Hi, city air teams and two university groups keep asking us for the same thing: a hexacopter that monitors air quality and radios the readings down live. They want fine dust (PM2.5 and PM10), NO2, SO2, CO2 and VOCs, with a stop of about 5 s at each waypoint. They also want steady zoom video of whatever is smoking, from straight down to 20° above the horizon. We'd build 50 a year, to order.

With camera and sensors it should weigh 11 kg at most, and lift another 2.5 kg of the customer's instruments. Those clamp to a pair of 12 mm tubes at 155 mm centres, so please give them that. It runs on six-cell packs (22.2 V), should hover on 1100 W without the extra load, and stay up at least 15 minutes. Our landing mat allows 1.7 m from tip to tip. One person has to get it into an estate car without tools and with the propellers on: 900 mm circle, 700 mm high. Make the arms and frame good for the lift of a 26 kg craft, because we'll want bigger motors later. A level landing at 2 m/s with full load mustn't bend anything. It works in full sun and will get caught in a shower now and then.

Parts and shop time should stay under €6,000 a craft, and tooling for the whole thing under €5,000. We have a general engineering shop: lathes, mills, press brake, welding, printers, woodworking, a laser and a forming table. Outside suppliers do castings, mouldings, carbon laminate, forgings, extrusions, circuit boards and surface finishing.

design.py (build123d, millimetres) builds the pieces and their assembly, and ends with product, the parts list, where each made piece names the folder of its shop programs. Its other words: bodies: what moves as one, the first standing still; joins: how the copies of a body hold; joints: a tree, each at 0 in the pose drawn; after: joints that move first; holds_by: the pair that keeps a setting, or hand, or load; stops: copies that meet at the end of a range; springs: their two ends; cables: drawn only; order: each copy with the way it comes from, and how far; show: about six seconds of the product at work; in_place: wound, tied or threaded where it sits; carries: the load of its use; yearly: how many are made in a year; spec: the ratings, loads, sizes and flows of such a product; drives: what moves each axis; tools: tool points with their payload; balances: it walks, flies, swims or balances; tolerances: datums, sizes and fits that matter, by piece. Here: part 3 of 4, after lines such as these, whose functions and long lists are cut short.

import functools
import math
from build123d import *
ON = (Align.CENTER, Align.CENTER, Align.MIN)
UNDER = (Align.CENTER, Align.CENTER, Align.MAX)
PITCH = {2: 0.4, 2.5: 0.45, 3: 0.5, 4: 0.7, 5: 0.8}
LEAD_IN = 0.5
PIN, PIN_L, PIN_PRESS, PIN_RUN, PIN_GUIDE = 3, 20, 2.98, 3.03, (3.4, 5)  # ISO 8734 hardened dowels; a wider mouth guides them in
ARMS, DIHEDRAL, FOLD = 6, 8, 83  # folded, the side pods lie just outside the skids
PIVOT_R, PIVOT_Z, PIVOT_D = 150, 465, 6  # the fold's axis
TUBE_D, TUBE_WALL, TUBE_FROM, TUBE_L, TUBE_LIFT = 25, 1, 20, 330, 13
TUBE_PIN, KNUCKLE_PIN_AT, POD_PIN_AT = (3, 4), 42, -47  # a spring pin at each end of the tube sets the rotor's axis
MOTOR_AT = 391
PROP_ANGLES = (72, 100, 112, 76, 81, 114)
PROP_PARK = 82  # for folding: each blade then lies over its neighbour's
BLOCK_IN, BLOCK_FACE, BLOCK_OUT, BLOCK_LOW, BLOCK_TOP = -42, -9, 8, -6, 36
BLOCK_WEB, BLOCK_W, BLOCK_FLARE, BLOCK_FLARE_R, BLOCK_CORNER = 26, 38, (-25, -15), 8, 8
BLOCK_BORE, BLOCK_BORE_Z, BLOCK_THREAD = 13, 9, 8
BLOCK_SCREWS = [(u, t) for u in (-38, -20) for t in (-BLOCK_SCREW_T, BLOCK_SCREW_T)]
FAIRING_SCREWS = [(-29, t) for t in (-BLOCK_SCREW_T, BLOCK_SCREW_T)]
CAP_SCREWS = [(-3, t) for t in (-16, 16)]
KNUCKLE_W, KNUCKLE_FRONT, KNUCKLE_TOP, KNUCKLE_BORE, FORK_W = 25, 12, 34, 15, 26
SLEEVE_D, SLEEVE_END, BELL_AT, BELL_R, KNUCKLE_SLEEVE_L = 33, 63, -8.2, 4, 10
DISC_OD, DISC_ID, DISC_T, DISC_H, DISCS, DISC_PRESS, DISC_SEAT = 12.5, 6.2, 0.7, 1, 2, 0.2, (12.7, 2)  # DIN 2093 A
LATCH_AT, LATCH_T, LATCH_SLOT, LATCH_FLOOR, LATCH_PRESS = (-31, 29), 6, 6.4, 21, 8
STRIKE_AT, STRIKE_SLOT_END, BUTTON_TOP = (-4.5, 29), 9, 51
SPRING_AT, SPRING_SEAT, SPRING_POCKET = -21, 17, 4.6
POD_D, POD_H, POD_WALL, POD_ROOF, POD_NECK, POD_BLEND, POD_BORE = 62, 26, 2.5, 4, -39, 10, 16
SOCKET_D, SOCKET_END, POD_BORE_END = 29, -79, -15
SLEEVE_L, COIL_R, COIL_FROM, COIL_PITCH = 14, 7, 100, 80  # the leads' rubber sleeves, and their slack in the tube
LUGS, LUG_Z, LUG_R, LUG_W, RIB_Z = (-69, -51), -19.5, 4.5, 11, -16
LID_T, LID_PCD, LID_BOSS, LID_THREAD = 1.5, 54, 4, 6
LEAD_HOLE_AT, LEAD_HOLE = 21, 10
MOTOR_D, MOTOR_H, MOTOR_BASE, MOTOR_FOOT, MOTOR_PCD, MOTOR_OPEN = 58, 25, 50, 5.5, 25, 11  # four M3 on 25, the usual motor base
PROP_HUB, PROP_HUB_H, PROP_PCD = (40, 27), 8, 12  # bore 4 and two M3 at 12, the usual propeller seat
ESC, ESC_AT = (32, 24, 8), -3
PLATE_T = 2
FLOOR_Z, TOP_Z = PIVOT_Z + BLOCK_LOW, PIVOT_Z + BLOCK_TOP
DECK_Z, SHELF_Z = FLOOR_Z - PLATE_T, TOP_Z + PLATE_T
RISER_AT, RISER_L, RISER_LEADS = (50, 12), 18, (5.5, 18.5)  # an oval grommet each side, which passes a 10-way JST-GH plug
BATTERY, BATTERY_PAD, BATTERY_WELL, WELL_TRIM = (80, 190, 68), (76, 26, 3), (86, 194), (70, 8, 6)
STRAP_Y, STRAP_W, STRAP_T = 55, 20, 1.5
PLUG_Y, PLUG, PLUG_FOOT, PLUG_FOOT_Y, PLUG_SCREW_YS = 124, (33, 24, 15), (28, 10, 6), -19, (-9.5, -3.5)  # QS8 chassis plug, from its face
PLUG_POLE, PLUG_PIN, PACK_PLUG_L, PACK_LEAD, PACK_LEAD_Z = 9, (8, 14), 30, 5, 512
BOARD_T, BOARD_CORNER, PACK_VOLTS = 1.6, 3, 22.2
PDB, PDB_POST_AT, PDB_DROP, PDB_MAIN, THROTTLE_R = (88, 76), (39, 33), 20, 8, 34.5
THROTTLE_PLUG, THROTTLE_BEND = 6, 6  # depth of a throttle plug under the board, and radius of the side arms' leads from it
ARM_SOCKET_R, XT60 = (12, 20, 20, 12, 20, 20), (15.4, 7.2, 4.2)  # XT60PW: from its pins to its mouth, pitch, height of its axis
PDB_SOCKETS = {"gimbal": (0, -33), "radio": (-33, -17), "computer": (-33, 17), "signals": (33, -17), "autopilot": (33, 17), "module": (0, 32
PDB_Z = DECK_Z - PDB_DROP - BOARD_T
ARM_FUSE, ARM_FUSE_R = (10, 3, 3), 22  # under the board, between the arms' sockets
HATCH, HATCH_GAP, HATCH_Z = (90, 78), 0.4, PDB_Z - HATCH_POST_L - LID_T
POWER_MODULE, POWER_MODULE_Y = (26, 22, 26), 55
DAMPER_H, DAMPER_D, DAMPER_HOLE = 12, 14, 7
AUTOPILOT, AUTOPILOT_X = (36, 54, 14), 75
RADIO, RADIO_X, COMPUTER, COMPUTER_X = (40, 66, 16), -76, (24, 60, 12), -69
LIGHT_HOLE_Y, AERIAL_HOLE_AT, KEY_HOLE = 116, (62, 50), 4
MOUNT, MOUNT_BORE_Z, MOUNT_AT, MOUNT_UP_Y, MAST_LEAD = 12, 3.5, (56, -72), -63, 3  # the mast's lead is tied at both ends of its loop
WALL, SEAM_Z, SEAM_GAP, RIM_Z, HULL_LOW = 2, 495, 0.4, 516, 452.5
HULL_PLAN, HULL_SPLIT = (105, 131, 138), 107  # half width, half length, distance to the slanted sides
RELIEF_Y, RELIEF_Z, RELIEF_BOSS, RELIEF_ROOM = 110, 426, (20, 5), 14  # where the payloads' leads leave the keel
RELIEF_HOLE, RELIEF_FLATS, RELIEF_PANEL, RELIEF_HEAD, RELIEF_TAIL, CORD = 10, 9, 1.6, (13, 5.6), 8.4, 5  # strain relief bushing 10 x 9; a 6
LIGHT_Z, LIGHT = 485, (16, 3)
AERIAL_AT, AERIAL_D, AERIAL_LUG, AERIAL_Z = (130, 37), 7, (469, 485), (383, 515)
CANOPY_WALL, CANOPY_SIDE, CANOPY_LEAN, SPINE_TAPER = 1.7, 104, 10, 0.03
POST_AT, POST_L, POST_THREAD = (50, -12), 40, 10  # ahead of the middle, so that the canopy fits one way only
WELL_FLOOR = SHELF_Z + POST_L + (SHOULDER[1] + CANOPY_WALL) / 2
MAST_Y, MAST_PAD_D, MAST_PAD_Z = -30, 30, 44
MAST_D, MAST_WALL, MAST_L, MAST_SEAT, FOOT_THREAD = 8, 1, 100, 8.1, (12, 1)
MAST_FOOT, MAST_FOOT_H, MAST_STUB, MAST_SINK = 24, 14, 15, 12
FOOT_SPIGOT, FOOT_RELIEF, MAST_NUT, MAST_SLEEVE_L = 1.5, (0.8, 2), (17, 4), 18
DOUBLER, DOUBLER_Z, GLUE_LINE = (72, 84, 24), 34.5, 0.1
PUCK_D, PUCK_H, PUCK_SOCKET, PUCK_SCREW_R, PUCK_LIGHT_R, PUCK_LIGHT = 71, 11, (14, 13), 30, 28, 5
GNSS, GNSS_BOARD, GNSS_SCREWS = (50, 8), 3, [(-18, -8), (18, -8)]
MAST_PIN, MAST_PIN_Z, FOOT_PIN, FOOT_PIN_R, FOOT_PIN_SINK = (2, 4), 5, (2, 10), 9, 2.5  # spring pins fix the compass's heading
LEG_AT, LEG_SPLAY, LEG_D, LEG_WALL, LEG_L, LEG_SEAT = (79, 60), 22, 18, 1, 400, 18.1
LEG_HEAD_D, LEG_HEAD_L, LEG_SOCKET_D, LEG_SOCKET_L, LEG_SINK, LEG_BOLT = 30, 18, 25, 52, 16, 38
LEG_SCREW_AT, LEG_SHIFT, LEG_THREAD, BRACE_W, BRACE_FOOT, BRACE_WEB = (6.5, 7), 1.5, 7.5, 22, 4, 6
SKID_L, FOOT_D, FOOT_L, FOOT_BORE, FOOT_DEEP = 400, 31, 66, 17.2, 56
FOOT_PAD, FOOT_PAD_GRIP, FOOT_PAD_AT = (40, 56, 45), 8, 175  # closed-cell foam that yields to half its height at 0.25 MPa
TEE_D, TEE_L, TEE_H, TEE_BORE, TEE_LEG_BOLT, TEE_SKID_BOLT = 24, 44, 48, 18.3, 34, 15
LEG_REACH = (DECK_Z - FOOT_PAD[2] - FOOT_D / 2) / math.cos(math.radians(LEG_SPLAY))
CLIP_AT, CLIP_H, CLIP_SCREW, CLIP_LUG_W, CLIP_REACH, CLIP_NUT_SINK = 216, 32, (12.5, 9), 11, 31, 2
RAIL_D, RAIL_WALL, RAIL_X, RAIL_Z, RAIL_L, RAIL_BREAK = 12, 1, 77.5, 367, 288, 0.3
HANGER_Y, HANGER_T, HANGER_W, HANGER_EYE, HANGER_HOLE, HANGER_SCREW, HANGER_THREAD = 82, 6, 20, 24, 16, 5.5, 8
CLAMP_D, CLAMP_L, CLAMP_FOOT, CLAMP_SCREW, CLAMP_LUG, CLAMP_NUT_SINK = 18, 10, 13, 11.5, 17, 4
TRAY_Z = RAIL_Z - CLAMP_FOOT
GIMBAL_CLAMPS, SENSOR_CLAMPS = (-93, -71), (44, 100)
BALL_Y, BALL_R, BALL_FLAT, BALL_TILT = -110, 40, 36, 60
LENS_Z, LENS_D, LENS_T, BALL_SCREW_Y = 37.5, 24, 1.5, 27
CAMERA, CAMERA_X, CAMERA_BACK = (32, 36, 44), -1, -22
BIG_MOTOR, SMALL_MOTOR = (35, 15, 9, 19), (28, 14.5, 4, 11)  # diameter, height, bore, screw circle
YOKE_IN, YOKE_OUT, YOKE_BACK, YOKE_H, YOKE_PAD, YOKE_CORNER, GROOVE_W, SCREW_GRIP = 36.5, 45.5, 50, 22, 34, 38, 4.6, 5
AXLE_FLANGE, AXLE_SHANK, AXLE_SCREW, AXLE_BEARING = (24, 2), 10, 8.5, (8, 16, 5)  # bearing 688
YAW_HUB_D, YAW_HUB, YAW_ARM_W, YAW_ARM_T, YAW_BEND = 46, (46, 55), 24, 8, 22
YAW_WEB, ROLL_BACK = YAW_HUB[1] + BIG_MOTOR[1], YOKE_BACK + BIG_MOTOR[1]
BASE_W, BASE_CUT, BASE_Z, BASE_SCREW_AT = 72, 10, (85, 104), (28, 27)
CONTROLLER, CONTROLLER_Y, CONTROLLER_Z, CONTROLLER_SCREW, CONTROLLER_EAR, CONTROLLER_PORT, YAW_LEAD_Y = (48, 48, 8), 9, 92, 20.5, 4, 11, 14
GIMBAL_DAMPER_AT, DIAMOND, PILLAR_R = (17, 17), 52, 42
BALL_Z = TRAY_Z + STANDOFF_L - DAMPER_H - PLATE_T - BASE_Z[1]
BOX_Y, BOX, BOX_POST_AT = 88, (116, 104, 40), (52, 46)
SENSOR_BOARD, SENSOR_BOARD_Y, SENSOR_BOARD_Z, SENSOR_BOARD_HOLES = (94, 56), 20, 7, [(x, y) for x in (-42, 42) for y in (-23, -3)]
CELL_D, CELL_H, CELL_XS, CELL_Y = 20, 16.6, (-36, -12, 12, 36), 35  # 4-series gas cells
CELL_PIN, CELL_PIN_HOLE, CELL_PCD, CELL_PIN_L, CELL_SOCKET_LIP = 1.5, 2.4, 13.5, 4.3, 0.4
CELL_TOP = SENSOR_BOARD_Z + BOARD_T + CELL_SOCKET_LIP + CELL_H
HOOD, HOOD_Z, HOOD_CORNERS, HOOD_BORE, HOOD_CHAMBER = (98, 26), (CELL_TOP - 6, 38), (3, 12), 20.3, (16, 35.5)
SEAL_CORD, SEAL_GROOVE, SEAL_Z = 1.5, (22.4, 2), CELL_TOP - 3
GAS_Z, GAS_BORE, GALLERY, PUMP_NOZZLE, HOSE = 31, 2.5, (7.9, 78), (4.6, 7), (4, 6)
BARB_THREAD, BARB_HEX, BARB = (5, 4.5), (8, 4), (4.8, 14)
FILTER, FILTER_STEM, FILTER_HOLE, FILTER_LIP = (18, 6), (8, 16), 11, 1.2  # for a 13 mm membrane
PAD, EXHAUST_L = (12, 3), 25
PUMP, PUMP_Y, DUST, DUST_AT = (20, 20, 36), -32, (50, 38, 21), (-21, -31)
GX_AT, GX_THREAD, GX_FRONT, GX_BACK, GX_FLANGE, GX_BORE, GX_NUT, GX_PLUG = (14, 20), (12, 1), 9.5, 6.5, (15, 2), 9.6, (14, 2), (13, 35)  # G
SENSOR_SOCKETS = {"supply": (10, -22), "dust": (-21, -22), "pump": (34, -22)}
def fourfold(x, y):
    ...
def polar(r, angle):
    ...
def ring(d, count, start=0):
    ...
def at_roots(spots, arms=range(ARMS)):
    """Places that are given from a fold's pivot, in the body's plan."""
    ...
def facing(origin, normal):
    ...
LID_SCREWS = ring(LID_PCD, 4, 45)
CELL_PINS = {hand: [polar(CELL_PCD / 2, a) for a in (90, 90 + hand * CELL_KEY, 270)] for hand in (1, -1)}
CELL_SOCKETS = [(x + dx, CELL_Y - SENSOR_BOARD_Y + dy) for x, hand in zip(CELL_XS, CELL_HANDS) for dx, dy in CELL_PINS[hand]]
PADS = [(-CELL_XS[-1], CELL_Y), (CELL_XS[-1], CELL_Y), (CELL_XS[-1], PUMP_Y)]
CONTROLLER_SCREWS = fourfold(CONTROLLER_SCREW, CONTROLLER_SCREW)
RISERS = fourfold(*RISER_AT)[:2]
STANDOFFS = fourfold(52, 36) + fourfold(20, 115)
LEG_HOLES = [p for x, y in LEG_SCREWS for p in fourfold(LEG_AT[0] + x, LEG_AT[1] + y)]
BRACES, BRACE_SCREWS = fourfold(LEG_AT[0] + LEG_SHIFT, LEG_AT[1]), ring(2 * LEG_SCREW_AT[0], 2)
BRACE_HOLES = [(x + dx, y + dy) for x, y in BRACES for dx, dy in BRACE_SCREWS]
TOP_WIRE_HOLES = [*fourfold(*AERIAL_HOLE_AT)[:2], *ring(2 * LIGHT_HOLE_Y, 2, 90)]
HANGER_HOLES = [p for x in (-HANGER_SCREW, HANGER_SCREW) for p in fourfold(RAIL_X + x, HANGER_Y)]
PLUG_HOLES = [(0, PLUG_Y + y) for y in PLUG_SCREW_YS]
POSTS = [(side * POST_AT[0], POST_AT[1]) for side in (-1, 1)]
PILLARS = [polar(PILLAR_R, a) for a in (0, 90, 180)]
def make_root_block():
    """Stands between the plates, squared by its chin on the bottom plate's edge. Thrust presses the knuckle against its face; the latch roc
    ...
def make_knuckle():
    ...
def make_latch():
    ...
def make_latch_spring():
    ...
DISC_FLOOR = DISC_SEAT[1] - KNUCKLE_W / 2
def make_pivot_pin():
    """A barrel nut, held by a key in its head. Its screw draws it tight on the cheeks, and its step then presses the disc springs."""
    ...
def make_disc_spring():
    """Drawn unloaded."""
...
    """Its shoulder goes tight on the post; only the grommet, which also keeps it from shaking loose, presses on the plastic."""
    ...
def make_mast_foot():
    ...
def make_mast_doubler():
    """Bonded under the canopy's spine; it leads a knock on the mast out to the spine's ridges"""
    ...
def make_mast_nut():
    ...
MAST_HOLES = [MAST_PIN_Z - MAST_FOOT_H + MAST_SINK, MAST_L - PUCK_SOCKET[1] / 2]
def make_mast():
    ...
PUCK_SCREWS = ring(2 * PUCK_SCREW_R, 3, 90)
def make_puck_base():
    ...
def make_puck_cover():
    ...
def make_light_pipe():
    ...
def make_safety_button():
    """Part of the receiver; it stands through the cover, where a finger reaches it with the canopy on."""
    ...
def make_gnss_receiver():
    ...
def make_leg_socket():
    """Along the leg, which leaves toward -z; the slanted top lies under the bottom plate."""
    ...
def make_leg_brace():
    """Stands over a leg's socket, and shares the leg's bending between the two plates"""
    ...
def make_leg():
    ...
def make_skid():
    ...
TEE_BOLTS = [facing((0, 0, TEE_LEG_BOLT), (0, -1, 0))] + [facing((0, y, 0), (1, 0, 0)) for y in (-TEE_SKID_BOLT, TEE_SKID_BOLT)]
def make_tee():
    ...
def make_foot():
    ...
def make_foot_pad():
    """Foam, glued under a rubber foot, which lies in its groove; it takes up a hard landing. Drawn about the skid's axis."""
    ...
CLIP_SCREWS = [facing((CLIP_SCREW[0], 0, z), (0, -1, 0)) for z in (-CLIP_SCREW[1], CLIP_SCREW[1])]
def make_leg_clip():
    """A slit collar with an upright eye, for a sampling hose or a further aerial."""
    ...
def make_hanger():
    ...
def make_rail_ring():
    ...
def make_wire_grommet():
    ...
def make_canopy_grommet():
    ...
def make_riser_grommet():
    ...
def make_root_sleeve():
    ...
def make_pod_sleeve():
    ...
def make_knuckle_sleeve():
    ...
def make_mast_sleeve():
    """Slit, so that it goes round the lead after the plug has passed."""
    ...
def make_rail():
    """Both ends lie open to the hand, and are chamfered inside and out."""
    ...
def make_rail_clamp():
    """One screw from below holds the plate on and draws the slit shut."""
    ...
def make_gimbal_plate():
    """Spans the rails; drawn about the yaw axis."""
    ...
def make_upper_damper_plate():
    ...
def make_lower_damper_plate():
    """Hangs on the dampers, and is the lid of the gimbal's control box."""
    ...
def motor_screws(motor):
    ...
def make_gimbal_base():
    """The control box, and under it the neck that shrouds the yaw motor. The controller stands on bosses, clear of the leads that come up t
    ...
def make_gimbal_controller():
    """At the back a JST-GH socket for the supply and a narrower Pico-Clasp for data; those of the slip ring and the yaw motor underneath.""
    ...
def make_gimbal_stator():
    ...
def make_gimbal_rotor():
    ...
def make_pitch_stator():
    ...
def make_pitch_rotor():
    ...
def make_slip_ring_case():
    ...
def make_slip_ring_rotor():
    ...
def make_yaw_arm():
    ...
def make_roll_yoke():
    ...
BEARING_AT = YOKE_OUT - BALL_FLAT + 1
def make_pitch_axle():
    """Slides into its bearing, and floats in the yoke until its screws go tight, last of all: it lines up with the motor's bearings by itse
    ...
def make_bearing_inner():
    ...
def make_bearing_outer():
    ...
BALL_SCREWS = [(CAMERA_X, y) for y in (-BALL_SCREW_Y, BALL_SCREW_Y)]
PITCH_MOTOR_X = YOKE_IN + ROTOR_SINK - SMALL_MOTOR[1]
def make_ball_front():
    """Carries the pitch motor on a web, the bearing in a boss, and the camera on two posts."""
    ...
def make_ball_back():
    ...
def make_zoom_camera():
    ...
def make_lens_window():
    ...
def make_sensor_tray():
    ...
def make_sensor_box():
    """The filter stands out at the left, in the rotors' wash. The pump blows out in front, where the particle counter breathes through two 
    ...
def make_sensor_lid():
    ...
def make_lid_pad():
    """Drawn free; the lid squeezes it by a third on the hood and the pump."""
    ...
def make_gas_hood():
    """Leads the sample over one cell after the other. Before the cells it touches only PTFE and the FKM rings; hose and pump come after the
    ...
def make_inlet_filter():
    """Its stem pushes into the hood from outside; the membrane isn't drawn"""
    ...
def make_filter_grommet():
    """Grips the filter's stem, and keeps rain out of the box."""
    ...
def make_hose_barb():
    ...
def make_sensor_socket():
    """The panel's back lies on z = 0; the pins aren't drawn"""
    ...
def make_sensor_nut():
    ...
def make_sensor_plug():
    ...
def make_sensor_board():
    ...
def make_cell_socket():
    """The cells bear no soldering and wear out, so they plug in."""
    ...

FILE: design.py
def cell(hand):
    with BuildPart() as body:
        Cylinder(CELL_D / 2, CELL_H, align=ON)
        chamfer(body.edges().sort_by(Axis.Z)[-1], LEAD_IN)
        with Locations((0, 0, CELL_H)):
            Hole(6, 0.5)
        with Locations(CELL_PINS[hand]):
            Cylinder(CELL_PIN / 2, CELL_PIN_L, align=UNDER)
    return body.part


def make_gas_cell():
    """Electrochemical: working, reference and counter electrode."""
    return cell(1)


def make_optical_cell():
    """Infrared or photo-ionising, with its own amplifier: supply, output and ground."""
    return cell(-1)


def make_cell_seal():
    """Drawn free; its groove squeezes it by a fifth round the cell."""
    with BuildPart() as seal:
        Torus((CELL_D + SEAL_CORD) / 2, SEAL_CORD / 2)
    return seal.part


def make_air_pump():
    with BuildPart() as pump:
        add(case(PUMP))
        with Locations(facing((0, 0, GAS_Z - WALL), (0, 1, 0))):
            Cylinder(PUMP_NOZZLE[0] / 2, PUMP[1] + 2 * PUMP_NOZZLE[1])
            Hole(GAS_BORE / 2)
    return pump.part


HOSE_ENDS = (PUMP_Y + PUMP[1] / 2 + 1, CELL_Y - HOOD[1] / 2 - BARB_HEX[1] - 1)
EXHAUST_Y = PUMP_Y - PUMP[1] / 2 - 1 - EXHAUST_L


def hose(length):
    with BuildPart() as rubber:
        Cylinder(HOSE[1] / 2, length, align=ON)
        Hole(HOSE[0] / 2)
    return rubber.part


def make_feed_hose():
    return hose(HOSE_ENDS[1] - HOSE_ENDS[0])


def make_exhaust_hose():
    return hose(EXHAUST_L)


def make_particle_counter():
    return case(DUST, [((0, DUST[1] / 2, DUST[2] - 5), (0, 1, 0), 12)])


# ---- Standard parts ----

SCREW_HEADS = {"ISO4762": {2: (3.8, 2, 1.5), 2.5: (4.5, 2.5, 2), 3: (5.5, 3, 2.5)}, "ISO7380": {2.5: (4.7, 1.4, 1.5), 3: (5.7, 1.65, 2), 4: (7.6, 2.2, 2.5)},
               "ISO10642": {3: (6.7, 1.86, 2)}, "TAPPING": {2.2: (4.2, 1.8, 1.5), 2.9: (5.5, 2.4, 2)}}  # head diameter, height, key


@functools.cache
def make_screw(name):
    kind, size = name.split()
    d, length = (float(v) for v in size.lstrip("M").split("x"))
    head, high, key = SCREW_HEADS[kind][d]
    r, tip = d / 2, (0.4 * d, 0.8 * d) if kind == "TAPPING" else (0.12 * d, 0.12 * d)
    top = 0 if kind == "ISO10642" else high
    crown = {"ISO4762": [(r, 0), (head / 2, 0), (head / 2, 0.9 * high), (head / 2 - 0.1 * high, high)], "ISO10642": [(r, -high), (head / 2, 0)],
             "ISO7380": [(r, 0), (head / 2, 0), (head / 2, 0.15 * high), (0.4 * head, 0.65 * high), (0.23 * head, high)],
             "TAPPING": [(r, 0), (head / 2, 0), (head / 2, 0.55 * high), (0.33 * head, high)]}[kind]
    with BuildPart() as screw:
        with BuildSketch(Plane.XZ):
            Polygon((0, -length), (r - tip[0], -length), (r, tip[1] - length), *crown, (0, top), align=None)
        revolve(axis=Axis.Z)
        with BuildSketch(Plane.XY.offset(top)):
            RegularPolygon(key / 2, 6, major_radius=False)
        extrude(amount=-0.55 * high, mode=Mode.SUBTRACT)
    return screw.part


def make_lock_nut():
    with BuildPart() as nut:
        with BuildSketch():
            RegularPolygon(5.5 / 2, 6, major_radius=False)
        extrude(amount=2.4)
        Cylinder(2.6, 4, align=ON)
        Hole(3 / 2)
    return nut.part


def make_dowel():
    with BuildPart() as dowel:
        Cylinder(PIN / 2, PIN_L, align=ON)
        chamfer(dowel.edges().filter_by(GeomType.CIRCLE), 0.3)
    return dowel.part


def make_spring_pin(d, length):
    """ISO 8752, drawn as it sits in its hole."""
    with BuildPart() as pin:
        Cylinder(d / 2, length, align=UNDER)
        chamfer(pin.edges().filter_by(GeomType.CIRCLE), 0.1 * d)
        Hole(0.3 * d)
        Box(0.12 * d, d, length, align=(Align.CENTER, Align.MAX, Align.MAX), mode=Mode.SUBTRACT)
    return pin.part


# ---- Where the pieces stand ----

def each(frames, *places):
    return [frame * place for frame in frames for place in places]


def lay(piece, places):
    return [place * piece for place in places]


def from_above(spots, z):
    return [Pos(x, y, z) for x, y in spots]


def from_below(spots, z):
    return [Pos(x, y, z) * Rot(180, 0, 0) for x, y in spots]


HALVES = [Rot(0, 0, 0), Rot(0, 0, 180)]
SPOKES = [Rot(0, 0, 360 / ARMS * k) for k in range(ARMS)]
ROOTS = each(SPOKES, Pos(PIVOT_R, 0, PIVOT_Z))
KNUCKLES = each(ROOTS, Rot(0, -DIHEDRAL, 0))
PODS = each(KNUCKLES, Pos(MOTOR_AT, 0, TUBE_LIFT))
MOTORS = each(PODS, Pos(0, 0, POD_H / 2))
ROTORS = [motor * Rot(0, 0, angle) for motor, angle in zip(MOTORS, PROP_ANGLES)]
PROPS = each(ROTORS, Pos(0, 0, MOTOR_H))
ACROSS, OUTWARD = Rot(-90, 0, 0), Rot(0, 90, 0)  # turn a piece's z to +y, and to +x
TUBE_PINS = [facing((x, -r, TUBE_LIFT), (0, -1, 0)) for x, r in ((KNUCKLE_PIN_AT, TUBE_D / 2 - TUBE_WALL + TUBE_PIN[1]), (MOTOR_AT + POD_PIN_AT, SOCKET_D / 2))]

LEGS = [half * Pos(LEG_AT[0], y, DECK_Z) * Rot(0, -LEG_SPLAY, 0) for half in HALVES for y in (-LEG_AT[1], LEG_AT[1])]
TEES = each(LEGS, Pos(0, 0, -LEG_REACH))
SKIDS = each(TEES[::2], Pos(0, LEG_AT[1], 0))
CLIPS = each([LEGS[0], LEGS[2]], Pos(0, 0, -CLIP_AT))
HANGERS = [Pos(x, y, RAIL_Z) * Rot(90, 0, 0) for x, y in fourfold(RAIL_X, HANGER_Y)]
CLAMPS = [Pos(side * RAIL_X, y, RAIL_Z) * half for y in GIMBAL_CLAMPS + SENSOR_CLAMPS for side, half in zip((1, -1), HALVES)]

MAST = Pos(0, MAST_Y, RIM_Z + MAST_PAD_Z)
PUCK = MAST * Pos(0, 0, MAST_FOOT_H - MAST_SINK + MAST_L)
BALL = Pos(0, BALL_Y, BALL_Z)
YAW_MOTOR = BALL * Pos(0, 0, YAW_WEB) * Rot(180, 0, 0)
ROLL_MOTOR = BALL * Pos(0, ROLL_BACK, 0) * Rot(90, 0, 0)
LOOK = BALL * Rot(90 + BALL_TILT, 0, 0)
PITCH_STATOR, PITCH_ROTOR = each([LOOK, BALL], Pos(PITCH_MOTOR_X, 0, 0) * OUTWARD)
AXLE = BALL * Pos(-YOKE_OUT, 0, 0) * OUTWARD
SENSOR = Pos(0, BOX_Y, TRAY_Z)
GX = SENSOR * facing((GX_AT[0], WALL - BOX[1] / 2, GX_AT[1]), (0, -1, 0))
FILTER_X = -(BOX[0] + FILTER[1]) / 2 - FILTER_LIP
LID_Z = BALL_Z + BASE_Z[1]
ROOF_Z = LID_Z + PLATE_T + DAMPER_H
BIG_SCREWS, SMALL_SCREWS = motor_screws(BIG_MOTOR), motor_screws(SMALL_MOTOR)

if __name__ == "__main__":
    m3x8, m2x8, lock_nut = make_screw("ISO7380 M3x8"), make_screw("ISO4762 M2x8"), make_lock_nut()
    assembly = Compound(children=[
        Pos(0, 0, DECK_Z) * make_bottom_plate(),  # Bottom plate-1
        Pos(0, 0, TOP_Z) * make_top_plate(),  # Top plate-1
        *lay(make_standoff(), from_above(STANDOFFS, FLOOR_Z) + each([Pos(0, BALL_Y)], *from_above(PILLARS, TRAY_Z))),  # Standoff
        *lay(m3x8, from_below(at_roots(BLOCK_SCREWS) + STANDOFFS, DECK_Z)),  # Bottom screw
        *lay(m3x8, from_above(at_roots(BLOCK_SCREWS) + STANDOFFS + BRACE_HOLES, SHELF_Z) + from_below(POSTS, TOP_Z)),  # Top screw
        *lay(make_canopy_post(), from_above(POSTS, SHELF_Z)),  # Canopy post
        *lay(make_wire_grommet(), from_above(TOP_WIRE_HOLES, TOP_Z + PLATE_T / 2)),  # Wire grommet
        *lay(make_riser_grommet(), from_above(RISERS, DECK_Z + PLATE_T / 2) + from_above(RISERS, TOP_Z + PLATE_T / 2)),  # Riser grommet
        *lay(make_well_trim(), each(HALVES, Pos(0, BATTERY_WELL[1] / 2, TOP_Z + PLATE_T / 2))),  # Well trim
        *lay(make_cable_mount(), from_above([MOUNT_AT], SHELF_Z) + from_below([(0, MOUNT_UP_Y)], RIM_Z + DOUBLER_Z)),  # Cable mount

        *lay(make_root_block(), ROOTS),  # Root block
        *lay(make_root_sleeve(), each(ROOTS, Pos(BLOCK_IN, 0, BLOCK_BORE_Z) * OUTWARD)),  # Root sleeve
        *lay(make_latch(), each(ROOTS, Rot(90, 0, 0))),  # Latch
        *lay(make_latch_spring(), each(ROOTS, Pos(SPRING_AT, 0, SPRING_SEAT))),  # Latch spring
        *lay(make_dowel(), each(ROOTS, Pos(LATCH_AT[0], -PIN_L / 2, LATCH_AT[1]) * ACROSS)),  # Latch pin
        *lay(make_dowel(), each(ROOTS, Pos(STRIKE_AT[0], -PIN_L / 2, STRIKE_AT[1]) * ACROSS)),  # Strike pin
        *lay(make_pivot_pin(), each(ROOTS, Pos(0, -BLOCK_W / 2, 0) * ACROSS)),  # Pivot pin
        *lay(make_screw("ISO7380 M4x8"), each(ROOTS, Pos(0, BLOCK_W / 2, 0) * ACROSS)),  # Pivot screw
        *lay(make_knuckle(), KNUCKLES),  # Knuckle
        *lay(make_disc_spring(), each(KNUCKLES, *[facing((0, DISC_FLOOR - i * DISC_T, 0), (0, -1, 0)) for i in range(DISCS)])),  # Disc spring
        *lay(make_friction_washer(), each(KNUCKLES, Pos(0, KNUCKLE_W / 2, 0) * ACROSS)),  # Friction washer
        *lay(make_knuckle_sleeve(), each(KNUCKLES, facing((TUBE_FROM, 0, TUBE_LIFT), (-1, 0, 0)))),  # Knuckle sleeve
        *lay(make_arm_tube(), each(KNUCKLES, Pos(TUBE_FROM, 0, TUBE_LIFT) * OUTWARD)),  # Arm tube
        *lay(make_spring_pin(*TUBE_PIN), each(KNUCKLES, *TUBE_PINS)),  # Tube pin
        *lay(make_motor_pod(), PODS),  # Motor pod
        *lay(make_pod_sleeve(), each(PODS, Pos(SOCKET_END + SOCKET_DEPTH, 0, 0) * OUTWARD)),  # Pod sleeve
        *lay(make_screw("ISO4762 M3x12"), each(PODS, *[facing((x, -LUG_W / 2, LUG_Z), (0, -1, 0)) for x in LUGS])),  # Pod screw
        *lay(make_pod_lid(), each(PODS, Pos(0, 0, -POD_H / 2 - LID_T))),  # Pod lid
        *lay(make_screw("ISO7380 M2.5x6"), each(PODS, *from_below(LID_SCREWS, -POD_H / 2 - LID_T))),  # Lid screw
        *lay(make_speed_controller(), each(PODS, Pos(ESC_AT, 0, -POD_H / 2))),  # Speed controller
        *lay(make_motor_base(), MOTORS),  # Motor base
        *lay(make_motor_stator(), MOTORS),  # Motor stator
        *lay(make_motor_bearing(), each(MOTORS, *[Pos(0, 0, z) for z in MOTOR_BEARINGS])),  # Motor bearing
        *lay(make_motor_ring(), ROTORS),  # Motor ring
        *lay(make_motor_bell(), ROTORS),  # Motor bell

        *lay(make_motor_shaft(), ROTORS),  # Motor shaft
        *lay(m3x8, each(MOTORS, *from_below(ring(MOTOR_PCD, 4, 45), -POD_ROOF))),  # Motor screw
        *lay(make_propeller_ccw(), PROPS[0::2]),  # Propeller CCW
        *lay(make_propeller_cw(), PROPS[1::2]),  # Propeller CW
        *lay(make_propeller_cover(), each(PROPS, Pos(0, 0, PROP_HUB_H))),  # Propeller cover
        *lay(make_screw("ISO7380 M3x16"), each(PROPS, *from_above(ring(PROP_PCD, 2), PROP_HUB_H + PLATE_T))),  # Propeller screw

        Pos(0, 0, PDB_Z) * make_distribution_board(),  # Distribution board-1
        *lay(make_arm_fuse(), each(SPOKES, Rot(0, 0, 180 / ARMS) * Pos(ARM_FUSE_R, 0, PDB_Z))),  # Arm fuse
        *lay(make_board_post(), from_above(fourfold(*PDB_POST_AT), DECK_Z - PDB_DROP)),  # Board post
        *lay(m3x8, from_above(fourfold(*PDB_POST_AT), FLOOR_Z)),  # Board screw
        *lay(make_hatch_post(), from_below(fourfold(*PDB_POST_AT), PDB_Z)),  # Hatch post
        Pos(0, 0, HATCH_Z) * make_hatch(),  # Hatch-1
        *lay(make_screw("ISO7380 M3x6"), from_below(fourfold(*PDB_POST_AT), HATCH_Z)),  # Hatch screw
        Pos(0, POWER_MODULE_Y, DECK_Z - POWER_MODULE[2]) * make_power_module(),  # Power module-1
        Pos(0, PLUG_Y, FLOOR_Z) * make_battery_plug(),  # Battery plug-1
        *lay(m3x8, from_below(PLUG_HOLES, DECK_Z)),  # Plug screw
        Pos(0, PLUG_Y, FLOOR_Z) * make_pack_plug(),  # Pack plug-1
        *lay(make_battery_pad(), each(HALVES, Pos(0, STRAP_Y, FLOOR_Z))),  # Battery pad
        *lay(make_battery_strap(), each(HALVES, Pos(0, STRAP_Y, DECK_Z))),  # Battery strap
        Pos(0, 0, FLOOR_Z + BATTERY_PAD[2]) * make_battery(),  # Battery-1
        Pos(COMPUTER_X, 0, FLOOR_Z) * make_computer(),  # Mission computer-1
        Pos(RADIO_X, 0, SHELF_Z) * make_radio(),  # Radio-1
        Pos(AUTOPILOT_X, 0, SHELF_Z) * make_autopilot(),  # Autopilot-1
        *lay(make_damper(), each([Pos(0, BALL_Y)], *from_above(fourfold(*GIMBAL_DAMPER_AT), LID_Z + PLATE_T))),  # Damper

        HALVES[0] * make_lower_hull(),  # Lower hull-1
        HALVES[1] * make_lower_tail(),  # Lower tail-1
        *lay(make_strain_relief(), each(HALVES, *from_below([(0, -RELIEF_Y)], RELIEF_Z))),  # Strain relief
        HALVES[0] * make_upper_hull(),  # Upper hull-1
        HALVES[1] * make_upper_tail(),  # Upper tail-1
        Pos() * make_right_fairing(),  # Right fairing-1
        Pos() * make_left_fairing(),  # Left fairing-1
        *lay(make_side_cap(), HALVES),  # Side cap
        *lay(make_screw("ISO7380 M3x12"), from_below(at_roots(FAIRING_SCREWS), DECK_Z - 3.5)),  # Fairing screw
        *lay(make_screw("ISO4762 M2.5x12"), from_above(at_roots(CAP_SCREWS), TOP_Z + 6)),  # Cap screw
        *lay(make_status_light(), each(HALVES, Pos(0, 4 - HULL_PLAN[1], LIGHT_Z))),  # Status light
        *lay(make_aerial(), [Pos(side * AERIAL_AT[0], AERIAL_AT[1]) for side in (1, -1)]),  # Aerial
        Pos(0, 0, RIM_Z) * make_canopy(),  # Canopy-1
        *lay(make_canopy_grommet(), from_above(POSTS, WELL_FLOOR - CANOPY_WALL / 2)),  # Canopy grommet
        *lay(make_canopy_screw(), from_above(POSTS, SHELF_Z + POST_L)),  # Canopy screw
        MAST * Pos(0, FOOT_PIN_R, FOOT_PIN_SINK) * make_spring_pin(*FOOT_PIN),  # Foot pin-1
        *lay(make_spring_pin(*MAST_PIN), each([PUCK], *[facing((0, MAST_D / 2 - MAST_WALL + MAST_PIN[1], z - MAST_L), (0, 1, 0)) for z in MAST_HOLES])),  # Mast pin
        MAST * make_mast_foot(),  # Mast foot-1
        Pos(0, 0, RIM_Z) * make_mast_doubler(),  # Mast doubler-1
        Pos(0, MAST_Y, RIM_Z + DOUBLER_Z - MAST_NUT[1]) * make_mast_nut(),  # Mast nut-1
        MAST * Pos(0, 0, -MAST_STUB) * make_mast_sleeve(),  # Mast sleeve-1
        PUCK * Pos(0, 0, -MAST_L) * make_mast(),  # Mast-1
        PUCK * make_puck_base(),  # Puck base-1
        PUCK * Pos(0, 0, WALL) * make_gnss_receiver(),  # Satellite receiver-1
        *lay(make_screw("ISO4762 M2x4"), each([PUCK], *from_below(GNSS_SCREWS, 0))),  # Receiver screw
        PUCK * Pos(0, 0, WALL) * make_puck_cover(),  # Puck cover-1
        PUCK * Pos(-PUCK_LIGHT_R, 0, WALL + PUCK_H + 0.3) * make_light_pipe(),  # Light pipe-1
        PUCK * Pos(PUCK_LIGHT_R, 0, WALL + GNSS_BOARD) * make_safety_button(),  # Safety button-1
        *lay(make_screw("TAPPING 2.2x9.5"), each([PUCK], *from_below(PUCK_SCREWS, 0))),  # Puck screw

        *lay(make_leg_socket(), LEGS),  # Leg socket
        *lay(make_leg_brace(), from_above(BRACES, FLOOR_Z)),  # Leg brace
        *lay(make_screw("ISO7380 M3x12"), from_above(LEG_HOLES, FLOOR_Z + BRACE_FOOT)),  # Socket screw
        *lay(make_leg(), each(LEGS, Pos(0, 0, -LEG_SINK) * Rot(180, 0, 0))),  # Leg
        *lay(make_screw("ISO10642 M3x25"), each(LEGS, facing((0, -LEG_SOCKET_D / 2, -LEG_BOLT), (0, -1, 0)))),  # Leg screw
        *lay(make_tee(), TEES),  # Tee
        *lay(make_screw("ISO4762 M3x30"), each(each(TEES, *TEE_BOLTS), Pos(0, 0, (TEE_D + 1) / 2))),  # Tee bolt
        *lay(lock_nut, each(each(TEES, *TEE_BOLTS), *from_below([(0, 0)], -(TEE_D + 1) / 2))),  # Tee nut
        *lay(make_skid(), each(SKIDS, Pos(0, -SKID_L / 2, 0) * ACROSS)),  # Skid
        *lay(make_foot(), each(each(SKIDS, *HALVES), Pos(0, SKID_L / 2 - FOOT_DEEP, 0) * ACROSS)),  # Foot
        *lay(make_foot_pad(), each(each(each(SKIDS, Rot(0, LEG_SPLAY, 0)), *HALVES), Pos(0, FOOT_PAD_AT, 0))),  # Foot pad
        *lay(make_leg_clip(), CLIPS),  # Leg clip
        *lay(make_screw("ISO4762 M3x14"), each(each(CLIPS, *CLIP_SCREWS), Pos(0, 0, CLIP_LUG_W / 2))),  # Clip screw
        *lay(lock_nut, each(each(CLIPS, *CLIP_SCREWS), *from_below([(0, 0)], CLIP_NUT_SINK - CLIP_LUG_W / 2))),  # Clip nut

        *lay(make_hanger(), each(HANGERS, Pos(0, 0, -HANGER_T / 2))),  # Hanger
        *lay(m3x8, from_above(HANGER_HOLES, FLOOR_Z)),  # Hanger screw
        *lay(make_rail_ring(), HANGERS),  # Rail ring
        *lay(make_rail(), each(HALVES, Pos(RAIL_X, -RAIL_L / 2, RAIL_Z) * ACROSS)),  # Rail
        *lay(make_rail_clamp(), CLAMPS),  # Rail clamp
        *lay(make_screw("ISO7380 M3x25"), each(CLAMPS, *from_below([(-CLAMP_SCREW, 0)], -CLAMP_FOOT - PLATE_T))),  # Rail screw
        *lay(lock_nut, each(CLAMPS, Pos(-CLAMP_SCREW, 0, CLAMP_D / 2 - CLAMP_NUT_SINK))),  # Rail nut

        Pos(0, BALL_Y, TRAY_Z - PLATE_T) * make_gimbal_plate(),  # Gimbal plate-1
        *lay(m3x8, each([Pos(0, BALL_Y)], *from_below(PILLARS, TRAY_Z - PLATE_T), *from_above(PILLARS, ROOF_Z + PLATE_T))),  # Pillar screw
        Pos(0, BALL_Y, ROOF_Z) * make_upper_damper_plate(),  # Upper damper plate-1
        Pos(0, BALL_Y, LID_Z) * make_lower_damper_plate(),  # Lower damper plate-1
        *lay(make_screw("TAPPING 2.2x9.5"), each([BALL], *from_above(fourfold(*BASE_SCREW_AT), BASE_Z[1] + PLATE_T))),  # Base screw
        BALL * make_gimbal_base(),  # Gimbal base-1
        BALL * Pos(0, CONTROLLER_Y, CONTROLLER_Z) * make_gimbal_controller(),  # Gimbal controller-1
        *lay(make_screw("TAPPING 2.2x9.5"), each([BALL * Pos(0, CONTROLLER_Y)], *from_above(CONTROLLER_SCREWS, CONTROLLER_Z + CONTROLLER_EAR))),  # Controller screw
        BALL * Pos(0, 0, YAW_WEB + 3) * make_slip_ring_case(),  # Slip ring case-1
        BALL * Pos(0, 0, YAW_WEB + 3) * make_slip_ring_rotor(),  # Slip ring rotor-1
        *lay(make_gimbal_stator(), [YAW_MOTOR, ROLL_MOTOR]),  # Gimbal stator
        *lay(make_gimbal_rotor(), [YAW_MOTOR, ROLL_MOTOR]),  # Gimbal rotor
        PITCH_STATOR * make_pitch_stator(),  # Pitch stator-1
        PITCH_ROTOR * make_pitch_rotor(),  # Pitch rotor-1
        *lay(make_screw("ISO4762 M2x6"), each([YAW_MOTOR], *from_below(BIG_SCREWS, -3)) + each([PITCH_STATOR], *from_below(SMALL_SCREWS, -3))),  # Stator screw
        *lay(m2x8, each([ROLL_MOTOR], *from_below(BIG_SCREWS, -SCREW_GRIP))),  # Roll screw
        *lay(m2x8, each([YAW_MOTOR, ROLL_MOTOR], *from_above(BIG_SCREWS, BIG_MOTOR[1] + SCREW_GRIP))),  # Rotor screw
        *lay(m2x8, each([PITCH_ROTOR], *from_above(SMALL_SCREWS, SMALL_MOTOR[1] + SCREW_GRIP))),  # Yoke screw
        BALL * make_yaw_arm(),  # Yaw arm-1
        BALL * make_roll_yoke(),  # Roll yoke-1
        AXLE * make_pitch_axle(),  # Pitch axle-1
        *lay(make_screw("TAPPING 2.2x6.5"), each([AXLE], *from_below(ring(2 * AXLE_SCREW, 2), 0))),  # Axle screw
        AXLE * Pos(0, 0, BEARING_AT) * make_bearing_inner(),  # Bearing inner ring-1
        AXLE * Pos(0, 0, BEARING_AT) * make_bearing_outer(),  # Bearing outer ring-1
        LOOK * make_ball_front(),  # Ball front-1
        LOOK * make_ball_back(),  # Ball back-1
        LOOK * make_zoom_camera(),  # Zoom camera-1
        LOOK * Pos(0, 0, LENS_Z) * make_lens_window(),  # Lens window-1
        *lay(make_screw("TAPPING 2.2x13"), each([LOOK], *from_below(BALL_SCREWS, -6))),  # Ball screw

        SENSOR * Pos(0, 0, -PLATE_T) * make_sensor_tray(),  # Sensor tray-1
        SENSOR * make_sensor_box(),  # Sensor box-1
        SENSOR * make_sensor_lid(),  # Sensor lid-1
        *lay(make_screw("TAPPING 2.9x9.5"), each([SENSOR], *from_below(fourfold(*BOX_POST_AT), -PLATE_T), *from_above(fourfold(*BOX_POST_AT), BOX[2] + WALL))),  # Box screw
        SENSOR * Pos(0, SENSOR_BOARD_Y, SENSOR_BOARD_Z) * make_sensor_board(),  # Sensor board-1
        *lay(make_screw("TAPPING 2.2x6.5"), each([SENSOR * Pos(0, SENSOR_BOARD_Y)], *from_above(SENSOR_BOARD_HOLES, SENSOR_BOARD_Z + BOARD_T))),  # Sensor screw
        *lay(make_cell_socket(), each([SENSOR * Pos(0, SENSOR_BOARD_Y)], *from_above(CELL_SOCKETS, SENSOR_BOARD_Z + BOARD_T))),  # Cell socket
        *lay(make_gas_cell(), [SENSOR * Pos(x, CELL_Y, CELL_TOP - CELL_H) for x in CELL_XS[:2]]),  # Gas cell
        *lay(make_optical_cell(), [SENSOR * Pos(x, CELL_Y, CELL_TOP - CELL_H) for x in CELL_XS[2:]]),  # Optical cell
        *lay(make_cell_seal(), [SENSOR * Pos(x, CELL_Y, SEAL_Z) for x in CELL_XS]),  # Cell seal
        SENSOR * Pos(0, CELL_Y) * make_gas_hood(),  # Gas hood-1
        SENSOR * Pos(FILTER_X, CELL_Y, GAS_Z) * OUTWARD * make_inlet_filter(),  # Inlet filter-1
        SENSOR * Pos((WALL - BOX[0]) / 2, CELL_Y, GAS_Z) * OUTWARD * make_filter_grommet(),  # Filter grommet-1
        SENSOR * facing((CELL_XS[-1], CELL_Y - HOOD[1] / 2, GAS_Z), (0, -1, 0)) * make_hose_barb(),  # Hose barb-1
        SENSOR * Pos(CELL_XS[-1], HOSE_ENDS[0], GAS_Z) * ACROSS * make_feed_hose(),  # Feed hose-1
        SENSOR * Pos(CELL_XS[-1], EXHAUST_Y, GAS_Z) * ACROSS * make_exhaust_hose(),  # Exhaust hose-1
        SENSOR * Pos(CELL_XS[-1], PUMP_Y, WALL) * make_air_pump(),  # Air pump-1
        *lay(make_lid_pad(), each([SENSOR], *from_above(PADS, BOX[2] - PAD[1]))),  # Lid pad
        GX * make_sensor_socket(),  # Sensor socket-1
        GX * Pos(0, 0, WALL) * make_sensor_nut(),  # Sensor nut-1
        GX * make_sensor_plug(),  # Sensor plug-1
        SENSOR * Pos(*DUST_AT, WALL) * make_particle_counter(),  # Particle counter-1
    ])


# ---- The product ----

WORLD = Location()
X, Y, Z = Vector(1, 0, 0), Vector(0, 1, 0), Vector(0, 0, 1)
BLACK, GLOSS, SHELL, ANODISED = "#17181b plastic", "#101218 paint", "#1b1c20 plastic", "black anodised"
AL, AL_HARD, AL_SHEET = "aluminium 6061-T6", "aluminium 7075-T6", "aluminium 6061-T6"
MOTOR = "brushless outrunner motor 5010, 335 KV, 6S, 30 A, shaft 4"
BIG_GIMBAL_MOTOR = "brushless gimbal motor 2804, hollow shaft, with ball bearings and magnetic encoder, 12 V 1 A"
SMALL_GIMBAL_MOTOR = "brushless gimbal motor 2204, hollow shaft, with ball bearings and magnetic encoder, 12 V 0.8 A"
RECEIVER = "CAN bus GNSS receiver with compass, buzzer, lamp and lit safety switch, 5 V 0.5 W"
DOWEL = f"hardened dowel pin {PIN} m6 x {PIN_L}, stainless steel, ISO 8734"
SLIP_RING = "capsule slip ring 8.5 mm, 18 ways, 1 A"


def spot(frame, *p):
    return [round(v, 3) for v in (frame * Pos(*p)).position]


def heading(frame, way):
    return [round(v, 5) for v in (frame * Pos(Vector(way).normalized())).position - frame.position]


def copies(piece, count=1, lot=0, skip=0):
    """The names of one lot of a piece's copies."""
    return [f"{piece}-{skip + lot * count + i + 1}" for i in range(count)]


def made(name, material, finish, **more):
    return {name: {"folder": name.lower().replace(" ", "_"), "material": material, "finish": finish, **more}}


def bought(name, what, finish, material, grams, **more):
    return {name: {"bought": what, "finish": finish, "material": material, "grams": grams, **more}}


def standard(what, *names, finish="blackened steel"):
    return {name: {"bought": what, "finish": finish} for name in names}


def threads(size, spots, z0, z1):
    return [{"male": False, "d": size, "pitch": PITCH[size], "from": [x, y, z0], "to": [x, y, z1]} for x, y in spots]


def axial_thread(male, d, pitch, z0, z1):
    return {"male": male, "d": d, "pitch": pitch, "from": [0, 0, z0], "to": [0, 0, z1]}


def put(names, frame=WORLD, way=None, travel=30):
    step = {"put": names if isinstance(names, list) else [names]}
    return step if way is None else {**step, "from": heading(frame, way), "travel": travel}


def group(name, *steps):
    return {"group": name, "steps": list(steps)}


def of_arm(k, *pieces):
    return [name for piece in pieces for name in (copies(piece, 1, k) if isinstance(piece, str) else copies(*piece, k))]


def propeller_of(k):
    return f"Propeller {'CW' if k % 2 else 'CCW'}-{k // 2 + 1}"


def arm_order(k):
    n, root, arm = k + 1, ROOTS[k], KNUCKLES[k]
    one = lambda *pieces: of_arm(k, *pieces)
    return [
        group(f"pod lid {n}", put(one("Pod lid")), put(one("Speed controller"), arm, Z)),
        group(f"pod {n}", put(one("Motor pod")), put(one("Pod sleeve"), arm, -X, 55), put(one("Motor base", "Motor stator", ("Motor bearing", 2), "Motor ring", "Motor bell", "Motor shaft"), arm, Z),
              put(one(("Motor screw", 4)), arm, -Z), put(f"@pod lid {n}", arm, -Z), put(one(("Lid screw", 4)), arm, -Z)),
        group(f"boom {n}", put(one("Knuckle")), put(one("Strike pin"), arm, -Y), put(one("Knuckle sleeve"), arm, X, 55), put(one("Arm tube"), arm, X, 50),
              put(f"@pod {n}", arm, X, 50), put(one(("Tube pin", 2)), arm, -Y, 10), put(one(("Pod screw", 2)), arm, -Y),
              put(one("Friction washer"), arm, Y, 10), *[put(disc, arm, -Y, 10) for disc in one(("Disc spring", DISCS))]),
        group(f"arm {n}", put(one("Root block")), put(one("Root sleeve"), root, -X, 40), put(one("Latch spring"), root, Z), put(one("Latch"), root, Z), put(one("Latch pin"), root, -Y, 35),
              {"put": [f"@boom {n}"], "path": [[0, 0, 4], [60 * v for v in heading(root, X)]]}, put(one("Pivot pin"), root, -Y, 45), put(one("Pivot screw"), root, Y)),
        put(f"@arm {n}", WORLD, Z), put(copies("Bottom screw", 4, k), WORLD, -Z)]


def skid_order(side):
    steps = [put(copies("Skid", 1, side))]
    for i in (2 * side, 2 * side + 1):
        leg, bolts, nuts = LEGS[i], copies("Tee bolt", 3, i), copies("Tee nut", 3, i)
        steps += [put(copies("Tee", 1, i), leg, Y if i % 2 else -Y, 170), put(copies("Leg", 1, i), leg, Z, 45),
                  put(bolts[0], leg, -Y, 35), put(nuts[0], leg, Y, 10), put(bolts[1:], leg, X, 35), put(nuts[1:], leg, -X, 10)]
    leg = LEGS[2 * side]
    steps += [put(copies("Leg clip", 1, side), leg, Z, 240), put(copies("Clip screw", 2, side), leg, -Y), put(copies("Clip nut", 2, side), leg, Y, 10),
              put(f"Foot-{2 * side + 1}", leg, Y, 60), put(f"Foot-{2 * side + 2}", leg, -Y, 60), put(copies("Foot pad", 2, side), WORLD, -Z)]
    return [group(f"skid {side + 1}", *steps), put(f"@skid {side + 1}", leg, -Z, 45), put(copies("Leg screw", 2, side), leg, -Y)]


def lead(d, finish, *stages):
    """A cable through stages of (body, frame, (point, direction), ...)."""
    return {"d": d, "finish": finish, "through": [[body, spot(frame, *p), heading(frame, way)] for body, frame, *points in stages for p, way in points]}


PDB_TOP = PDB_Z + BOARD_T
AUTOPILOT_PORT, RADIO_PORT, COMPUTER_PORT = SHELF_Z + AUTOPILOT[2] / 2, SHELF_Z + RADIO[2] / 2, FLOOR_Z + COMPUTER[2] / 2
RED, DARK, WHITE = "red rubber", "black rubber", "white rubber"


def coil(phase):
    """Two lazy turns in the tube: 22 mm of slack, of which the fold takes 16."""
    def point(a):
        (y, z), (dy, dz) = polar(COIL_R, phase + a), polar(2 * math.pi * COIL_R, phase + a + 90)
        return (COIL_FROM + COIL_PITCH * a / 360, y, TUBE_LIFT + z), (COIL_PITCH, dy, dz)
    return [point(a) for a in range(0, 721, 90)]


def from_throttle(k):
    """The keel is narrow at the two side arms: their leads turn up between the board's edge and its wall"""
    socket = ((THROTTLE_R, 0, PDB_Z), -Z)
    if k % (ARMS // 2):
        return [socket, ((THROTTLE_R + 8, 0, PDB_Z - 8), X), ((THROTTLE_R + 14, 0, PDB_Z - 8), X)]
    low, gap = PDB_Z - THROTTLE_PLUG, THROTTLE_R + 2 * THROTTLE_BEND
    return [socket, ((THROTTLE_R, 0, low), -Z), ((THROTTLE_R + THROTTLE_BEND, 0, low - THROTTLE_BEND), X), ((gap, 0, low), Z), ((gap, 0, PDB_Z), Z),
            ((gap + THROTTLE_BEND, 0, PDB_Z + THROTTLE_BEND), X)]


def arm_leads(k):
    """The three leads share a braided sleeve, which guards them at the plate's slot and the fold; it isn't drawn"""
    out, arm = [], f"arm {k + 1}"
    for d, finish, t, drop, phase in ((3.2, DARK, -2, 0, 150), (3.2, RED, 2, 0, 30), (1.4, WHITE, 0, 3, 270)):
        run, level = PDB_TOP + 11 - drop, PIVOT_Z + 10.5 - drop
        power = [((ARM_SOCKET_R[k] + XT60[0], math.copysign(XT60[1] / 2, t), PDB_TOP + XT60[2]), X)]
        out.append(lead(d, finish, ("frame", SPOKES[k], *(power if t else from_throttle(k)), ((74 + drop / 2, t, run), (1, 0, 0.3)),
                                    ((93 + drop / 2, t, (run + level) / 2), (1, 0, 1.7)), ((116 + drop / 2, t, level), X), ((PIVOT_R - 22, t, level), X)),
                        (arm, KNUCKLES[k], ((16, t, TUBE_LIFT + 0.5 - drop), X), ((SLEEVE_END, t, TUBE_LIFT + 0.5 - drop), X), *coil(phase)),
                        (arm, PODS[k], ((SOCKET_END, t, 1 - drop), X), ((-POD_D / 2, t, 1 - drop), X), ((ESC_AT - ESC[0] / 4, 2 * t, ESC[2] - POD_H / 2), (1, 0, -0.7)))))
    for y in (-2.5, 0, 2.5):
        out.append(lead(2, DARK, (arm, PODS[k], ((ESC_AT + ESC[0] / 2, y, -9), X), ((LEAD_HOLE_AT, y, -1), Z), ((LEAD_HOLE_AT, y, POD_H / 2 + MOTOR_FOOT + 1), Z))))
    return out


def fixed(d, finish, *points, frame=WORLD):
    return lead(d, finish, ("frame", frame, *points))


def riser(socket, hole_y, port_x, port_z):
    """From a socket of the distribution board, through the plates' grommets, into the side of a unit."""
    x, y = PDB_SOCKETS[socket]
    side = math.copysign(1, x)
    hole_x = side * RISER_AT[0]
    straight = [((hole_x, hole_y, port_z - 7), Z)] if port_z > TOP_Z else []
    return fixed(2, DARK, ((x, y, PDB_TOP), Z), (((x + hole_x) / 2, (y + hole_y) / 2, PDB_TOP + 12), (hole_x - x, hole_y - y, 3)), ((hole_x, hole_y, FLOOR_Z - 1), Z), *straight, ((port_x, hole_y, port_z), X * side))


def to_aerial(side):
    z = sum(AERIAL_LUG) / 2
    x, y = side * AERIAL_HOLE_AT[0], AERIAL_HOLE_AT[1]
    return [((x, y, SHELF_Z), -Z), ((x + side * 12, y - 12, z), (side, -1, 0)), ((side * 104, 21, z), X * side), ((side * (AERIAL_AT[0] - 6), 21, z), X * side),
            ((side * AERIAL_AT[0], 27, z), Y), ((side * AERIAL_AT[0], AERIAL_AT[1] - AERIAL_D / 2, z), Y)]


def to_light(side):
    port, over = side * AUTOPILOT[1] / 2, SHELF_Z + 6
    return fixed(1.4, DARK, ((AUTOPILOT_X + 5, port, AUTOPILOT_PORT), Y * side), ((AUTOPILOT_X + 5, side * 62, RADIO_PORT + 6), Y * side), ((35, side * 110, over), -X), ((7, side * LIGHT_HOLE_Y, over), -X),
                 ((0, side * LIGHT_HOLE_Y, SHELF_Z), -Z), ((0, side * LIGHT_HOLE_Y, LIGHT_Z + 8), -Z), ((0, side * (HULL_PLAN[1] - 7), LIGHT_Z), Y * side))


def payload_leads():
    """Each is gripped in the keel, and runs in a free loop to plugs on the outside of its unit."""
    bend, (_, gimbal_y), (sensor_x, sensor_y) = 3 * CORD, PDB_SOCKETS["gimbal"], PDB_SOCKETS["sensor"]
    inside, outside, start = RELIEF_Z + RELIEF_TAIL, RELIEF_Z - RELIEF_HEAD[1], PDB_Z - CORD / 2
    loop, through = outside - bend, lambda y: [((0, y, inside), -Z), ((0, y, outside), -Z)]
    x, y, z = spot(BALL, CONTROLLER_PORT, CONTROLLER_Y + CONTROLLER[1] / 2, CONTROLLER_Z + CONTROLLER[2] / 2)
    plug_x, plug_y, plug_z = spot(GX, 0, 0, GX_PLUG[1])
    return [
        fixed(CORD, DARK, ((0, gimbal_y - 3, start), -Y), ((0, bend - RELIEF_Y, inside + bend), -Y), *through(-RELIEF_Y), ((-3, bend - RELIEF_Y, loop), (-0.3, 1, 0)),
              ((-x, y + 20, loop), Y), ((0, y + 39, (loop + z) / 2), (2 * x, 0, z - loop)), ((x, y + 20, z), -Y), ((x, y, z), -Y)),
        fixed(CORD, DARK, ((sensor_x, sensor_y + 3, start), Y), ((-2 * bend, RELIEF_Y - bend, inside + bend), Y), ((-bend, RELIEF_Y, inside + bend), X), *through(RELIEF_Y),
              ((0, RELIEF_Y - bend, loop), -Y), ((plug_x, plug_y, loop), -Y), ((plug_x, plug_y - (loop - plug_z) / 2, (loop + plug_z) / 2), -Z), ((plug_x, plug_y, plug_z), Y))]

def pack_leads():
    """From the pack, out over the tail to its plug; and from the chassis plug through the power module to the board's two screw terminals."""
    out, module_y, plug_z, back, top = [], POWER_MODULE_Y - POWER_MODULE[1] / 2, FLOOR_Z + PLUG[2] / 2, PLUG_Y + PACK_PLUG_L, PDB_TOP + 16
    for side, finish in ((-1, RED), (1, DARK)):
        x = side * PLUG_POLE
        out += [fixed(PACK_LEAD, finish, ((x, BATTERY[1] / 2, PACK_LEAD_Z + 9), Y), ((x, BATTERY[1] / 2 + 6, PACK_LEAD_Z + 9), Y), ((x, PLUG_Y + 1, PACK_LEAD_Z), Y), ((x, back, PACK_LEAD_Z), Y),
                      ((x, back + (PACK_LEAD_Z - plug_z) / 2, (PACK_LEAD_Z + plug_z) / 2), -Z), ((x, back, plug_z), -Y)),
                fixed(PACK_LEAD, finish, ((x, PLUG_Y + PLUG_FOOT_Y, FLOOR_Z - PLUG_FOOT[2]), -Z), ((x, PLUG_Y + PLUG_FOOT_Y - 16, PDB_TOP), -Y), ((x, module_y + POWER_MODULE[1], PDB_TOP), -Y)),
                fixed(PACK_LEAD, finish, ((x, module_y, top), -Y), ((x, side * PDB_MAIN + 14, top), -Y), ((0, side * PDB_MAIN, PDB_TOP), -Z))]
    return out


def mast_lead():
    """400 mm of it lie loose on the pack, between two ties: the canopy is laid aside with the lead plugged in."""
    (x, y), low, lie, up = MOUNT_AT, SHELF_Z + MOUNT_BORE_Z, RIM_Z + 19, RIM_Z + DOUBLER_Z - MOUNT_BORE_Z
    return fixed(MAST_LEAD, DARK, ((AUTOPILOT_X - 5, -AUTOPILOT[1] / 2, AUTOPILOT_PORT), -Y), ((AUTOPILOT_X - 7, -42, AUTOPILOT_PORT), (-0.3, -1, -0.2)), ((x, y + 3, low), -Y), ((x, y - 5, low), -Y),
                 ((x - 4, y - 20, (low + lie) / 2), (-0.5, 0, 1)), ((x - 20, y - 12, lie), (-0.6, 1, 0)), ((26, -50, lie), Y), ((26, 50, lie), Y), ((0, 76, lie), -X), ((-26, 50, lie), -Y), ((-26, MOUNT_UP_Y - 6, lie), -Y),
                 ((-13, MOUNT_UP_Y - 20, (lie + up) / 2), (1, 0, 0.4)), ((0, MOUNT_UP_Y - 6, up), Y), ((0, MOUNT_UP_Y + 3, up), Y), ((0, MAST_Y - 9, lie), Y), ((0, MAST_Y, lie + 9), Z), (spot(PUCK, 0, 0, WALL), Z))


def gimbal_leads(side):
    """One of each pair: motor phases or camera supply on one side, encoder or video cores on the other."""
    def down_yaw_arm(x, deep):
        top = YAW_HUB[0] + deep
        return [((x, 2.5 - deep, YAW_WEB - 12.3), -Z), ((x, 8, top), Y), ((x, ROLL_BACK - YAW_BEND, top), Y), ((x, ROLL_BACK + deep, YAW_HUB[0] - YAW_BEND), -Z)]
    t, groove, camera = 0.8 * side, YOKE_OUT - 4, CAMERA_X + CAMERA[0] / 2
    return [
        lead(1.4, DARK, ("yaw", BALL, *down_yaw_arm(t, 1.8), ((t, ROLL_BACK + 1.8, 16), -Z), ((t, ROLL_BACK, 11), (0, -1, -1.2)))),
        lead(1.4, DARK, ("yaw", BALL, *down_yaw_arm(t, 3.6), ((t, ROLL_BACK + 3.6, 6), -Z), ((t, ROLL_BACK - 3, 0), -Y)),
             ("roll", BALL, ((0, YOKE_BACK + 1, t), -Y), ((6, YOKE_BACK - 4.5, t), X), ((groove, YOKE_BACK - YOKE_CORNER, t), -Y), ((groove, 5, t), -Y), ((groove - 5, 0, t), -X)),
             ("camera", BALL, ((PITCH_MOTOR_X - 3, 0, t), -X), ((camera, 0, t), -X))),
        lead(1.4, DARK, ("camera", LOOK, ((camera, t, 10), X), ((PITCH_MOTOR_X, t, 10), X)))]


def body_leads():
    autopilot_x, radio_x, computer_x = AUTOPILOT_X - AUTOPILOT[0] / 2 + 1, RADIO_X + RADIO[0] / 2 - 1, COMPUTER_X + COMPUTER[0] / 2 - 1
    autopilot_y, radio_y, module_y = AUTOPILOT[1] / 2, RADIO[1] / 2, POWER_MODULE_Y - POWER_MODULE[1] / 2
    hole_x, (near_y, hole_y), (aerial_x, aerial_y), ring_z, board_top = RISER_AT[0], RISER_LEADS, AERIAL_HOLE_AT, SHELF_Z + 6, SENSOR_BOARD_Z + BOARD_T
    return [
        *pack_leads(),
        fixed(2, DARK, ((0, module_y, PDB_TOP + 11), -Y), ((*PDB_SOCKETS["module"], PDB_TOP), -Z)),
        riser("signals", near_y, autopilot_x, AUTOPILOT_PORT), riser("autopilot", hole_y, autopilot_x, AUTOPILOT_PORT), riser("radio", near_y, radio_x, RADIO_PORT), riser("computer", hole_y, computer_x, COMPUTER_PORT),
        fixed(2, DARK, ((COMPUTER_X, hole_y, FLOOR_Z + COMPUTER[2]), Z), ((-hole_x, hole_y, TOP_Z - 1), Z), ((-hole_x, hole_y, RADIO_PORT - 7), Z), ((radio_x, hole_y, RADIO_PORT), -X)),
        fixed(2, DARK, ((AUTOPILOT_X, -autopilot_y, AUTOPILOT_PORT), -Y), ((AUTOPILOT_X, -60, RADIO_PORT + 6), -Y), ((35, -103, ring_z), -X), ((-35, -103, ring_z), -X), ((RADIO_X, -60, RADIO_PORT), Y), ((RADIO_X, -radio_y, RADIO_PORT), Y)),
        mast_lead(), to_light(-1), to_light(1),
        fixed(1.4, DARK, ((-69, radio_y, RADIO_PORT), Y), ((-aerial_x - 2, aerial_y - 6, RADIO_PORT - 1), (0.4, 1, -0.3)), *to_aerial(-1)),
        fixed(1.4, DARK, ((-83, radio_y, RADIO_PORT), Y), ((-83, 62, RADIO_PORT), Y), ((-35, 103, ring_z), X), ((35, 103, ring_z), X), ((aerial_x, aerial_y + 20, RADIO_PORT), -Y), ((aerial_x, aerial_y + 8, RADIO_PORT), -Y), *to_aerial(1)),
        *payload_leads(),
        *[fixed(2, DARK, (start, Y), ((SENSOR_SOCKETS[socket][0], SENSOR_BOARD_Y + SENSOR_SOCKETS[socket][1], board_top), -Z), frame=SENSOR)
          for socket, start in (("dust", (DUST_AT[0], DUST_AT[1] + DUST[1] / 2, 18)), ("pump", (CELL_XS[-1], PUMP_Y + PUMP[1] / 2, 18)), ("supply", (GX_AT[0], WALL + GX_BACK - BOX[1] / 2, GX_AT[1])))],
        fixed(2.5, DARK, ((0, 0, CONTROLLER_Z + 1), -Z), ((0, 0, YAW_WEB + 5), -Z), frame=BALL),
        fixed(2, DARK, ((0, YAW_LEAD_Y, CONTROLLER_Z + 1), -Z), ((0, YAW_LEAD_Y, YAW_WEB), -Z), frame=BALL),
        *gimbal_leads(1), *gimbal_leads(-1)]


NUMBERS = range(1, ARMS + 1)
all_arms = lambda joint, value: {f"{joint} {n}": value for n in NUMBERS}
spin = lambda turns: {f"rotor {n}": PROP_PARK - PROP_ANGLES[n - 1] + 360 * turns * (1 if n % 2 else -1) for n in NUMBERS}
LATCH_SEAT = (SPRING_AT, 0, SPRING_SEAT)

product = {
    "name": "Air-quality monitoring hexacopter",
    "yearly": 50,
    "balances": True,
    "pieces": {
        **made("Bottom plate", AL_SHEET, ANODISED), **made("Top plate", AL_SHEET, ANODISED), **made("Standoff", AL, ANODISED),
        **made("Root block", AL, ANODISED), **made("Knuckle", AL, ANODISED), **made("Latch", AL_HARD, ANODISED),
